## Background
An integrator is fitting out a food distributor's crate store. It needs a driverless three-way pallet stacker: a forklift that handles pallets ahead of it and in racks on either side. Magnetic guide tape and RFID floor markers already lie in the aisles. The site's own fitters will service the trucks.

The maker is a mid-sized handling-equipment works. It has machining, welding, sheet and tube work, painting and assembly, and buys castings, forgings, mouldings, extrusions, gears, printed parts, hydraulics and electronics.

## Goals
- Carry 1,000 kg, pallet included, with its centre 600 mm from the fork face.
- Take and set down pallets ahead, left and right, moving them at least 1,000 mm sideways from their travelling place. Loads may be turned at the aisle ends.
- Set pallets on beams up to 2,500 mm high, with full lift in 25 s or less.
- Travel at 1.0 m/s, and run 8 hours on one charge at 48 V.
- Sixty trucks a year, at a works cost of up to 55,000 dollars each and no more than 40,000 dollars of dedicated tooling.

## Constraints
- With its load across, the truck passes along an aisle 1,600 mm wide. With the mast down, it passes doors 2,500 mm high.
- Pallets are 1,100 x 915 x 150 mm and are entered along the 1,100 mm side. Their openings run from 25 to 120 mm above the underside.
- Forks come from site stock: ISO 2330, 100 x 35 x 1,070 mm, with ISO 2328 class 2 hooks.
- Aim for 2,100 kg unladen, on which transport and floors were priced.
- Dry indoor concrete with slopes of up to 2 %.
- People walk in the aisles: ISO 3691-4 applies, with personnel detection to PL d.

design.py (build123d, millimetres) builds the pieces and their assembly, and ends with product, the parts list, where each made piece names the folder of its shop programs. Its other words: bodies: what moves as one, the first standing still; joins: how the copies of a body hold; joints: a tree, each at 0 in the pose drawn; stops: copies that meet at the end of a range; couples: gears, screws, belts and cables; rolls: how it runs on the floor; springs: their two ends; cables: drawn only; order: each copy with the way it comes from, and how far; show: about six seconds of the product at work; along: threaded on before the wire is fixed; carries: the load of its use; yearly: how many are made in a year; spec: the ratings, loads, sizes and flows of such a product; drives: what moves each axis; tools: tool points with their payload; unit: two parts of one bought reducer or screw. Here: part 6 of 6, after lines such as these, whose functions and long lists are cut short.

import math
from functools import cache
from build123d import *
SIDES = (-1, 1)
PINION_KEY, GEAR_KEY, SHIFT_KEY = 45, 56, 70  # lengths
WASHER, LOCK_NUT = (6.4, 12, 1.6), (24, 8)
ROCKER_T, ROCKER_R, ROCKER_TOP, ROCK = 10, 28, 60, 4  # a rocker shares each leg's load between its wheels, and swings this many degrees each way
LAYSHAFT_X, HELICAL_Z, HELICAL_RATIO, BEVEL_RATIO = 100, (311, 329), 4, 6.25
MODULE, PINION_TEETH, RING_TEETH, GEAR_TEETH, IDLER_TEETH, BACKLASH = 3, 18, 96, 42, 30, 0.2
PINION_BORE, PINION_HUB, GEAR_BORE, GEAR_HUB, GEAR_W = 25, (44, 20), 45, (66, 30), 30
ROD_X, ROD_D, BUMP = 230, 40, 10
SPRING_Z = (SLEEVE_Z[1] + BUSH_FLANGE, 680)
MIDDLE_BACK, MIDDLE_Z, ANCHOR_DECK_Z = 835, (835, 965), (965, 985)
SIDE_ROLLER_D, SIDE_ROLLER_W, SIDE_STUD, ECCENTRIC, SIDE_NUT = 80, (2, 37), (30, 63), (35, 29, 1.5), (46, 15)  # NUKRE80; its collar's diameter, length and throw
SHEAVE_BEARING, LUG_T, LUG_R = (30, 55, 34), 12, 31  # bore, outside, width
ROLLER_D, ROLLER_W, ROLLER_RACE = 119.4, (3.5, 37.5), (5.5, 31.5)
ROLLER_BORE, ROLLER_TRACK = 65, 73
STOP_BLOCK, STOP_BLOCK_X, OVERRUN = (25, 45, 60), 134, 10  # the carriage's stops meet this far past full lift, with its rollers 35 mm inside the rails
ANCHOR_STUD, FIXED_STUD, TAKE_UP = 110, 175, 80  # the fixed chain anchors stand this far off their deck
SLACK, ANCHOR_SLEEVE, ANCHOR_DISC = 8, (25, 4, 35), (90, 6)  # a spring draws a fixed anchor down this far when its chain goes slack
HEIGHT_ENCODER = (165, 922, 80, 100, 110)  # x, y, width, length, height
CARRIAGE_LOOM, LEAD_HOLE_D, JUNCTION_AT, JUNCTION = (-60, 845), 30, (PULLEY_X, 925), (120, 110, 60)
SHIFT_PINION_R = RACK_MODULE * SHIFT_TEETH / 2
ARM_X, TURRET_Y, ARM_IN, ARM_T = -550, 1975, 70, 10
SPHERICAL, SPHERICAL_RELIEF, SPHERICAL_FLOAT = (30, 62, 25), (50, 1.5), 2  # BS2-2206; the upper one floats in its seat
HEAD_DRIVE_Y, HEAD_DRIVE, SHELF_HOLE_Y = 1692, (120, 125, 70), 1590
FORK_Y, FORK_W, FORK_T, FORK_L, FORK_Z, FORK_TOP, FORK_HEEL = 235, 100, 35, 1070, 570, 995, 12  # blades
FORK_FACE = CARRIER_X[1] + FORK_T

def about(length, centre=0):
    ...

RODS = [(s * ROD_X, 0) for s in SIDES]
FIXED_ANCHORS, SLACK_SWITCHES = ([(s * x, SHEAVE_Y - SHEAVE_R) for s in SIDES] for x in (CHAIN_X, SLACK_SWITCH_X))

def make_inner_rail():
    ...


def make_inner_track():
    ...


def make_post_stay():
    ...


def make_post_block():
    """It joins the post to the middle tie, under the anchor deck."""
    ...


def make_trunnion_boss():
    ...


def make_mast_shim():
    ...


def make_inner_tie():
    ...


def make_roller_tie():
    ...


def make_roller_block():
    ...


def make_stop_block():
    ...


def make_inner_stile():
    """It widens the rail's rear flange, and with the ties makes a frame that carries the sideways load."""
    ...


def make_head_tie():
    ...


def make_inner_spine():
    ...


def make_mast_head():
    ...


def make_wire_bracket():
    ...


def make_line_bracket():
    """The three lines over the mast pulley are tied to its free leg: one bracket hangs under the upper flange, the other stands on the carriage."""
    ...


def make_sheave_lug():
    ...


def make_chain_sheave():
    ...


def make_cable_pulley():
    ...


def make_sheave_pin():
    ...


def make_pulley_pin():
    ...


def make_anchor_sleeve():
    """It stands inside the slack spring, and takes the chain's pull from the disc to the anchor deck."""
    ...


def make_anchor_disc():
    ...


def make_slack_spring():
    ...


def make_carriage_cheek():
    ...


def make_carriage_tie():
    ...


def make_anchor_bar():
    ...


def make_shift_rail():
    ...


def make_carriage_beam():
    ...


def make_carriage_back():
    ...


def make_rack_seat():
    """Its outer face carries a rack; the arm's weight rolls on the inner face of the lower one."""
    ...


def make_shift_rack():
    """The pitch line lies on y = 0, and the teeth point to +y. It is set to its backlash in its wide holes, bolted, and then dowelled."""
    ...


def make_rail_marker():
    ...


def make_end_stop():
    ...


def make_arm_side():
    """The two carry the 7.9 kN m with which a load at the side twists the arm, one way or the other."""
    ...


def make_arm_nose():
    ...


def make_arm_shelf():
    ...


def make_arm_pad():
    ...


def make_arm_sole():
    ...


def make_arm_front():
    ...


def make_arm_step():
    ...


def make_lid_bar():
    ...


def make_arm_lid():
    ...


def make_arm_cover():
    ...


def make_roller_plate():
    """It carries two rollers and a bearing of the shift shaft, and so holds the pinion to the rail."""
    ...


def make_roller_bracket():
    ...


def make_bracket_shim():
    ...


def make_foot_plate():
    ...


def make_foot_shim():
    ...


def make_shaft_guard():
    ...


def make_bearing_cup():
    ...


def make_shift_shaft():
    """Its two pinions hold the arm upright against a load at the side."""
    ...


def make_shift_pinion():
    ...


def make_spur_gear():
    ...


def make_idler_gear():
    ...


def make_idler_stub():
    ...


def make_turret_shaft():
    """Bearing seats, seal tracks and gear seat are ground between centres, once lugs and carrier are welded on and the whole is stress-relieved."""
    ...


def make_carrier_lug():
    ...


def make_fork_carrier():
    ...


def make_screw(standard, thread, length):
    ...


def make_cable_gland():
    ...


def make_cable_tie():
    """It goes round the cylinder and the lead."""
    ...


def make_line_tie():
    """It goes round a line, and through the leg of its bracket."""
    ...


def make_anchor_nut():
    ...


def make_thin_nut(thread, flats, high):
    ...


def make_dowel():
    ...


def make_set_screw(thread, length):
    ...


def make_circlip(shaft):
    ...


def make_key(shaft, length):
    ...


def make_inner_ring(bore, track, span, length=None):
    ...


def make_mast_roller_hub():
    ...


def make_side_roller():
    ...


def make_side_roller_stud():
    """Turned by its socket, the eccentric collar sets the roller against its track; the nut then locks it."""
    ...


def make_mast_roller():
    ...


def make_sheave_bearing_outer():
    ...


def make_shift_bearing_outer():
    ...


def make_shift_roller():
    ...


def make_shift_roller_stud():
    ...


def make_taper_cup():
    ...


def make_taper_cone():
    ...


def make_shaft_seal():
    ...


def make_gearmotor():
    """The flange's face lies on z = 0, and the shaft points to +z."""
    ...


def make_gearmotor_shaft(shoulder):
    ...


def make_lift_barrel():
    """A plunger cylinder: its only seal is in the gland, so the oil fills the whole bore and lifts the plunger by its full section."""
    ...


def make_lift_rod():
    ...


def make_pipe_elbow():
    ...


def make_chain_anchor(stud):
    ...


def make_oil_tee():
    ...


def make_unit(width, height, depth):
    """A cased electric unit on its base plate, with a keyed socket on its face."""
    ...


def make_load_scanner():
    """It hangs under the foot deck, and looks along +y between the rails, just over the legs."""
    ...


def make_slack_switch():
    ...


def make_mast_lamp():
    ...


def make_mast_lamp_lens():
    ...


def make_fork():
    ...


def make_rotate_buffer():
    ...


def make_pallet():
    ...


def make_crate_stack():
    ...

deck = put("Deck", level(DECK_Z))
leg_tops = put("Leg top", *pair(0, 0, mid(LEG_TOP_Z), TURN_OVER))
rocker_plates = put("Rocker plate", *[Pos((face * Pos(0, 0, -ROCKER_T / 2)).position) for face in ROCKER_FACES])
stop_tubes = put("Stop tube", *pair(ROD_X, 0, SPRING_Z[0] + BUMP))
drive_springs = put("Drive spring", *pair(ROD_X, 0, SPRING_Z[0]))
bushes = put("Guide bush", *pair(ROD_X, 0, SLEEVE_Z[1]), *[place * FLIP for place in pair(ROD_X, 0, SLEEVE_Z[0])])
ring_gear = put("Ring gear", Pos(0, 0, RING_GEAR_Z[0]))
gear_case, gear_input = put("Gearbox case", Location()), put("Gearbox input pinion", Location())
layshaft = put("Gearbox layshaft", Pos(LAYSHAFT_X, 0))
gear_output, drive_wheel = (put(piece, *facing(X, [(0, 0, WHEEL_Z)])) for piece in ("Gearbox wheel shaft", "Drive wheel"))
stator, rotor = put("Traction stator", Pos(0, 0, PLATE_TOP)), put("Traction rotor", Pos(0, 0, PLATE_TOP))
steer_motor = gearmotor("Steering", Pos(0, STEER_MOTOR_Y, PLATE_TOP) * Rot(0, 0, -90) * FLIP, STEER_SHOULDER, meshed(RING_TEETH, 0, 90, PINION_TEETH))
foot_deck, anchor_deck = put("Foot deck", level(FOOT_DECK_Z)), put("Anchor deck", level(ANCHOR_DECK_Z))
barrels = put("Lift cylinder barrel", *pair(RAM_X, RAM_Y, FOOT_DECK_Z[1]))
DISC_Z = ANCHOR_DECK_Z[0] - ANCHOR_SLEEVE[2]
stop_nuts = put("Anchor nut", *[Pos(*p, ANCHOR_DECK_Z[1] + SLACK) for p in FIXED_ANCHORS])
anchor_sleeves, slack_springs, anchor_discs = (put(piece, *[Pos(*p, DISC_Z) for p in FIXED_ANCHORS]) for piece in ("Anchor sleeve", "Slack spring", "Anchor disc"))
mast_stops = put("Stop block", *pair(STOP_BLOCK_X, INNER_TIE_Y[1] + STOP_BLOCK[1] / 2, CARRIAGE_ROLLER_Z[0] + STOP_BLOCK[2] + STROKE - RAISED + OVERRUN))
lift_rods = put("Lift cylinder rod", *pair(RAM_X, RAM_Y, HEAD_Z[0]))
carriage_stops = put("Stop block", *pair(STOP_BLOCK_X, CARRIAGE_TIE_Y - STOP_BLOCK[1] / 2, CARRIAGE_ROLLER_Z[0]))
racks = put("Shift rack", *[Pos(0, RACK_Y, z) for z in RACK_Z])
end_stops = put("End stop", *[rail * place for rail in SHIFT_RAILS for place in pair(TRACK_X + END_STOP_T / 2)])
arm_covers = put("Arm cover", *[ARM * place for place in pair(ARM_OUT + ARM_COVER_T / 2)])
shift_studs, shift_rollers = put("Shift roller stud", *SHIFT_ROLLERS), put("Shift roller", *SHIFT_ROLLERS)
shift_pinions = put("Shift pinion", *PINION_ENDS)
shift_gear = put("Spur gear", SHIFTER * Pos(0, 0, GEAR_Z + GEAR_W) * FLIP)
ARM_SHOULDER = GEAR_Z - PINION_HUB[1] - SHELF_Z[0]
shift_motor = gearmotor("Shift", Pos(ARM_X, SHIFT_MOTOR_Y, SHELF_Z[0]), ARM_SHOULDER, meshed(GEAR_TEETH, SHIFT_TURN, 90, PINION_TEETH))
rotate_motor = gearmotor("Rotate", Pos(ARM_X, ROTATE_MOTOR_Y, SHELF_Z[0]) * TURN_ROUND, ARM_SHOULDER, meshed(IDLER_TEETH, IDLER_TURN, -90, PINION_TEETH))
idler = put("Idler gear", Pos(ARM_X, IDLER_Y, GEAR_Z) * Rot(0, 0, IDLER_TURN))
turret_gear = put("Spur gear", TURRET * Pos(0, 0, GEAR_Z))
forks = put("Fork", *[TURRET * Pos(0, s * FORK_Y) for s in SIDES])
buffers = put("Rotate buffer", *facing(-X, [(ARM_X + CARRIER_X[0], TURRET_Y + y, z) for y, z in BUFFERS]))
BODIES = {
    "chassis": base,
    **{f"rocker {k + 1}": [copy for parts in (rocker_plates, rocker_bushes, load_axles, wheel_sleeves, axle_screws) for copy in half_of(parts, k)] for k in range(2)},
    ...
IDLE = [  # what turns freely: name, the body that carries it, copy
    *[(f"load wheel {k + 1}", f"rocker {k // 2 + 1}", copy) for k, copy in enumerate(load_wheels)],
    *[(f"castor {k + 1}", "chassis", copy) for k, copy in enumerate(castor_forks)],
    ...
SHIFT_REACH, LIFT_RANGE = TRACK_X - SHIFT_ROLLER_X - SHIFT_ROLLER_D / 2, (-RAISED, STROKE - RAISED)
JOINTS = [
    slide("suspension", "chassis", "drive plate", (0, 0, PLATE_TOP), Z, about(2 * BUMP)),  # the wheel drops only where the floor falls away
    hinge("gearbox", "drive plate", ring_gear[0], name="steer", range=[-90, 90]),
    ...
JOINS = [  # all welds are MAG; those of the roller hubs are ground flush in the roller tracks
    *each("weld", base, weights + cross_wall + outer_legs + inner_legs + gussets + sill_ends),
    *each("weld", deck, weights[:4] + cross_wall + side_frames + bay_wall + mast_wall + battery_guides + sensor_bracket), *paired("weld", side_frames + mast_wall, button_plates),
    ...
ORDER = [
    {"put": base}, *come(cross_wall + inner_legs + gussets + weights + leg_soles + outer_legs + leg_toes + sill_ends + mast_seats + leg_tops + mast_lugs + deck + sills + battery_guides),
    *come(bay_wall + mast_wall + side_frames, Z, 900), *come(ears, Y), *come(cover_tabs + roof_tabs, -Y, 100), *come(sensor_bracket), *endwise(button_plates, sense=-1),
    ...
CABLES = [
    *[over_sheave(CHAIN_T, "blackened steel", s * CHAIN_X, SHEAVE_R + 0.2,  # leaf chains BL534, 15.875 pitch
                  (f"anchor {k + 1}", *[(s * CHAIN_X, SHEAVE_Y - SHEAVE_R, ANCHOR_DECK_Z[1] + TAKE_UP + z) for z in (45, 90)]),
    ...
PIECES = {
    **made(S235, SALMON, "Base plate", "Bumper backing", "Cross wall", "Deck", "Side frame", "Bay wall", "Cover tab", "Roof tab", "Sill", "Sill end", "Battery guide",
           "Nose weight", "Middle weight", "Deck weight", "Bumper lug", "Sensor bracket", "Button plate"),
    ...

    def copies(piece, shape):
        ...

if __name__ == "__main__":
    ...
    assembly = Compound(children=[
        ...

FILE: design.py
        *copies("Post stay", make_post_stay()),  # Post stay
        *copies("Post block", make_post_block()),  # Post block
        *copies("Trunnion boss", make_trunnion_boss()),  # Trunnion boss
        *copies("Bolt M20x55", make_screw("ISO4017", 20, 55)),  # Bolt M20x55
        *copies("Mast shim", make_mast_shim()),  # Mast shim
        *copies("Lift cylinder barrel", make_lift_barrel()),  # Lift cylinder barrel
        *copies("Bolt M12x35", make_screw("ISO4017", 12, 35)),  # Bolt M12x35
        *copies("Pipe elbow", make_pipe_elbow()),  # Pipe elbow
        *copies("Chain anchor", make_chain_anchor(ANCHOR_STUD)),  # Chain anchor
        *copies("Long chain anchor", make_chain_anchor(FIXED_STUD)),  # Long chain anchor
        *copies("Anchor sleeve", make_anchor_sleeve()),  # Anchor sleeve
        *copies("Anchor disc", make_anchor_disc()),  # Anchor disc
        *copies("Slack spring", make_slack_spring()),  # Slack spring
        *copies("Slack chain switch", make_slack_switch()),  # Slack chain switch
        *copies("Anchor nut", make_anchor_nut()),  # Anchor nut
        *copies("Lock nut", make_thin_nut(16, *LOCK_NUT)),  # Lock nut
        *copies("Mast lamp", make_mast_lamp()),  # Mast lamp
        *copies("Mast lamp lens", make_mast_lamp_lens()),  # Mast lamp lens
        *copies("Height encoder", make_unit(*HEIGHT_ENCODER[2:])),  # Height encoder
        *copies("Line bracket", make_line_bracket()),  # Line bracket
        *copies("Cable gland", make_cable_gland()),  # Cable gland
        *copies("Cable tie", make_cable_tie()),  # Cable tie
        *copies("Line tie", make_line_tie()),  # Line tie
        *copies("Oil tee", make_oil_tee()),  # Oil tee
        *copies("Load scanner", make_load_scanner()),  # Load scanner
        *copies("Button screw M8x10", make_screw("ISO7380", 8, 10)),  # Button screw M8x10
        *copies("Inner rail", make_inner_rail()),  # Inner rail
        *copies("Inner track", make_inner_track()),  # Inner track
        *copies("Inner tie", make_inner_tie()),  # Inner tie
        *copies("Roller tie", make_roller_tie()),  # Roller tie
        *copies("Roller block", make_roller_block()),  # Roller block
        *copies("Stop block", make_stop_block()),  # Stop block
        *copies("Inner stile", make_inner_stile()),  # Inner stile
        *copies("Head tie", make_head_tie()),  # Head tie
        *copies("Inner spine", make_inner_spine()),  # Inner spine
        *copies("Mast head", make_mast_head()),  # Mast head
        *copies("Wire bracket", make_wire_bracket()),  # Wire bracket
        *copies("Lift cylinder rod", make_lift_rod()),  # Lift cylinder rod
        *copies("Bolt M12x45", make_screw("ISO4017", 12, 45)),  # Bolt M12x45
        *copies("Mast roller hub", make_mast_roller_hub()),  # Mast roller hub
        *copies("Side roller", make_side_roller()),  # Side roller
        *copies("Side roller stud", make_side_roller_stud()),  # Side roller stud
        *copies("Side roller nut", make_thin_nut(SIDE_STUD[0], *SIDE_NUT)),  # Side roller nut
        *copies("Mast roller inner ring", make_inner_ring(ROLLER_BORE, ROLLER_TRACK, ROLLER_RACE)),  # Mast roller inner ring
        *copies("Mast roller", make_mast_roller()),  # Mast roller
        *copies("Circlip 65", make_circlip(65)),  # Circlip 65
        *copies("Sheave lug", make_sheave_lug()),  # Sheave lug
        *copies("Chain sheave", make_chain_sheave()),  # Chain sheave
        *copies("Cable pulley", make_cable_pulley()),  # Cable pulley
        *copies("Sheave pin", make_sheave_pin()),  # Sheave pin
        *copies("Pulley pin", make_pulley_pin()),  # Pulley pin
        *copies("Circlip 30", make_circlip(30)),  # Circlip 30
        *copies("Set screw M6x16", make_set_screw(6, 16)),  # Set screw M6x16
        *copies("Sheave bearing inner ring", make_inner_ring(SHEAVE_BEARING[0], 41, about(SHEAVE_BEARING[2]))),  # Sheave bearing inner ring
        *copies("Sheave bearing outer ring", make_sheave_bearing_outer()),  # Sheave bearing outer ring
        *copies("Carriage cheek", make_carriage_cheek()),  # Carriage cheek
        *copies("Carriage tie", make_carriage_tie()),  # Carriage tie
        *copies("Anchor bar", make_anchor_bar()),  # Anchor bar
        *copies("Shift rail", make_shift_rail()),  # Shift rail
        *copies("Carriage beam", make_carriage_beam()),  # Carriage beam
        *copies("Carriage back", make_carriage_back()),  # Carriage back
        *copies("Shift rack", make_shift_rack()),  # Shift rack
        *copies("Rack seat", make_rack_seat()),  # Rack seat
        *copies("Bolt M10x55", make_screw("ISO4017", 10, 55)),  # Bolt M10x55
        *copies("Dowel", make_dowel()),  # Dowel
        *copies("Rail marker", make_rail_marker()),  # Rail marker
        *copies("End stop", make_end_stop()),  # End stop
        *copies("Screw M8x20", make_screw("ISO4762", 8, 20)),  # Screw M8x20
        *copies("Junction box", make_unit(*JUNCTION)),  # Junction box
        *copies("Arm side", make_arm_side()),  # Arm side
        *copies("Arm nose", make_arm_nose()),  # Arm nose
        *copies("Arm shelf", make_arm_shelf()),  # Arm shelf
        *copies("Arm sole", make_arm_sole()),  # Arm sole
        *copies("Arm pad", make_arm_pad()),  # Arm pad
        *copies("Arm front", make_arm_front()),  # Arm front
        *copies("Arm step", make_arm_step()),  # Arm step
        *copies("Lid bar", make_lid_bar()),  # Lid bar
        *copies("Arm lid", make_arm_lid()),  # Arm lid
        *copies("Arm cover", make_arm_cover()),  # Arm cover
        *copies("Roller plate", make_roller_plate()),  # Roller plate
        *copies("Shift roller stud", make_shift_roller_stud()),  # Shift roller stud
        *copies("Shift roller", make_shift_roller()),  # Shift roller
        *copies("Roller bracket", make_roller_bracket()),  # Roller bracket
        *copies("Bracket shim", make_bracket_shim()),  # Bracket shim
        *copies("Shift bearing inner ring", make_inner_ring(SPHERICAL[0], 42, (0, SPHERICAL[2]))),  # Shift bearing inner ring
        *copies("Shift bearing outer ring", make_shift_bearing_outer()),  # Shift bearing outer ring
        *copies("Shift shaft", make_shift_shaft()),  # Shift shaft
        *copies("Shift pinion", make_shift_pinion()),  # Shift pinion
        *copies("Circlip 45", make_circlip(45)),  # Circlip 45
        *copies("Key 14x9x56", make_key(GEAR_BORE, GEAR_KEY)),  # Key 14x9x56
        *copies("Key 14x9x70", make_key(GEAR_BORE, SHIFT_KEY)),  # Key 14x9x70
        *copies("Spur gear", make_spur_gear()),  # Spur gear
        *copies("Shift gearmotor", make_gearmotor()),  # Shift gearmotor
        *copies("Shift gearmotor shaft", make_gearmotor_shaft(ARM_SHOULDER)),  # Shift gearmotor shaft
        *copies("Rotate gearmotor", make_gearmotor()),  # Rotate gearmotor
        *copies("Rotate gearmotor shaft", make_gearmotor_shaft(ARM_SHOULDER)),  # Rotate gearmotor shaft
        *copies("Idler gear", make_idler_gear()),  # Idler gear
        *copies("Idler stub", make_idler_stub()),  # Idler stub
        *copies("Bolt M16x65", make_screw("ISO4017", 16, 65)),  # Bolt M16x65
        *copies("Head controller", make_unit(*HEAD_DRIVE)),  # Head controller
        *copies("Shaft guard", make_shaft_guard()),  # Shaft guard
        *copies("Foot plate", make_foot_plate()),  # Foot plate
        *copies("Foot shim", make_foot_shim()),  # Foot shim
        *copies("Bolt M16x60", make_screw("ISO4017", 16, 60)),  # Bolt M16x60
        *copies("Screw M8x50", make_screw("ISO4762", 8, 50)),  # Screw M8x50
        *copies("Bearing cup", make_bearing_cup()),  # Bearing cup
        *copies("Taper bearing outer ring", make_taper_cup()),  # Taper bearing outer ring
        *copies("Taper bearing inner ring", make_taper_cone()),  # Taper bearing inner ring
        *copies("Shaft seal", make_shaft_seal()),  # Shaft seal
        *copies("Screw M8x35", make_screw("ISO4762", 8, 35)),  # Screw M8x35
        *copies("Turret shaft", make_turret_shaft()),  # Turret shaft
        *copies("Carrier lug", make_carrier_lug()),  # Carrier lug
        *copies("Fork carrier", make_fork_carrier()),  # Fork carrier
        *copies("Fork", make_fork()),  # Fork
        *copies("Rotate buffer", make_rotate_buffer()),  # Rotate buffer
        *copies("Screw M10x35", make_screw("ISO4762", 10, 35)),  # Screw M10x35
        *copies("Pallet", make_pallet()),  # Pallet
        *copies("Crate stack", make_crate_stack()),  # Crate stack
    ])

PAYLOAD = 1000
product = {
    "name": "Driverless three-way pallet stacker",
    "yearly": 60,
    "pieces": PIECES,
    "bodies": {**BODIES, **{name: [copy] for name, _, copy in IDLE}},
    "joins": JOINS,
    "joints": JOINTS,
    "stops": [
        {"joint": "suspension", "at": -BUMP, "between": [bushes[2], *deck]}, {"joint": "suspension", "at": BUMP, "between": [bushes[0], stop_tubes[0]]},
        *[{"joint": "lift", "at": end, "between": [lift_rods[0], barrels[0]]} for end in LIFT_RANGE],
        {"joint": "carriage", "at": LIFT_RANGE[1] + OVERRUN, "between": [carriage_stops[0], mast_stops[0]]},
        *[{"joint": f"rocker {k + 1}", "at": s * ROCK, "between": [rocker_plates[2 * k], leg_tops[k]]} for k in range(2) for s in SIDES],
        *[{"joint": f"slack {k + 1}", "at": at, "between": [parts[k], *anchor_deck]} for k in range(2) for at, parts in ((0, anchor_sleeves), (-SLACK, stop_nuts))],
        *[{"joint": "shift", "at": s * SHIFT_REACH - ARM_X, "between": [shift_rollers[k], end_stops[k]]} for k, s in enumerate(SIDES)],
        {"joint": "rotate", "at": 0, "between": [buffers[0], arm_covers[1]]}, {"joint": "rotate", "at": 180, "between": [buffers[1], arm_covers[0]]},  # the cover lies on the solid arm side there
    ],
    "couples": [
        {"follows": "layshaft", "drive": "traction", "ratio": BEVEL_RATIO, "between": layshaft + gear_output, "unit": True},
        {"follows": "traction rotor", "drive": "layshaft", "ratio": -HELICAL_RATIO, "between": gear_input + layshaft, "unit": True},
        {"follows": "steering pinion", "drive": "steer", "ratio": -RING_TEETH / PINION_TEETH, "between": steer_motor["pinion"] + ring_gear},
        {"follows": "carriage", "drive": "lift", "ratio": 1, "cable": True},
        {"follows": "shift shaft", "drive": "shift", "ratio": -math.degrees(1 / SHIFT_PINION_R), "between": [shift_pinions[1], racks[1]]},
        {"follows": "shift pinion", "drive": "shift shaft", "ratio": -GEAR_TEETH / PINION_TEETH, "between": shift_motor["pinion"] + shift_gear},
        {"follows": "idler", "drive": "rotate", "ratio": -GEAR_TEETH / IDLER_TEETH, "between": idler + turret_gear},
        {"follows": "rotate pinion", "drive": "idler", "ratio": -IDLER_TEETH / PINION_TEETH, "between": rotate_motor["pinion"] + idler},
    ],
    "springs": [
        *[{"copy": copy, "from": ["drive plate", [*p, SPRING_Z[0]]], "to": ["chassis", [*p, SPRING_Z[1]]]} for p, copy in zip(RODS, drive_springs)],
        *[{"copy": slack_springs[k], "from": [f"anchor {k + 1}", [*p, DISC_Z]], "to": ["chassis", [*p, ANCHOR_DECK_Z[0]]]} for k, p in enumerate(FIXED_ANCHORS)],
    ],
    "rolls": {"along": [0, 1, 0], "wheels": [["traction", *drive_wheel], *[[name, copy] for name, _, copy in IDLE if "wheel" in name]]},
    "drives": [
        {"joint": "traction", "by": stator + rotor, "rated": 280, "peak": 700, "speed": 384, "brake": True},  # 12 N m x 25 x 0.94; 1.0 m/s
        {"joint": "steer", "by": steer_motor["case"] + steer_motor["shaft"], "rated": 330, "peak": 600, "speed": 56},  # 65 N m x 96/18 x 0.96
        {"joint": "lift", "by": [barrels[0], lift_rods[0]], "rated": 39500, "peak": 44500, "speed": 80, "brake": True},  # both 45 mm plungers at 125 and 140 bar; valves hold it, not a brake
        {"joint": "shift", "by": shift_motor["case"] + shift_motor["shaft"], "rated": 3900, "peak": 7500, "speed": 79, "brake": True},  # 80 N m x 42/18 x 0.93 at 44 mm
        {"joint": "rotate", "by": rotate_motor["case"] + rotate_motor["shaft"], "rated": 560, "peak": 900, "speed": 38, "brake": True},  # 260 N m x 42/18 x 0.93
    ],
    "tools": [{"on": forks[0], "at": [ARM_X + FORK_FACE + 600, TURRET_Y, FORK_Z], "payload_kg": PAYLOAD}],  # the payload includes the pallet
    "carries": [{"on": forks, "newtons": PAYLOAD * 9.81}],
    "cables": CABLES,
    "order": ORDER,
    "show": [
        {"move": {"roll": 700}, "seconds": 1.2}, {"move": {"lift": 900}, "seconds": 1.5}, {"move": {"shift": 1050}, "seconds": 1.2},
        {"move": {"shift": 550, "rotate": 90}, "seconds": 1.5}, {"move": {"lift": 0, "steer": 60}, "seconds": 1.5},
    ],
    # With the 770 kg of counterweight that the rated load needs, the truck as drawn weighs 3480 kg, and 4480 kg laden: floors, lifts, transport and brakes go by these.
    "spec": {"grams": 2100000, "volts": 48, "run_hours": 8},
}
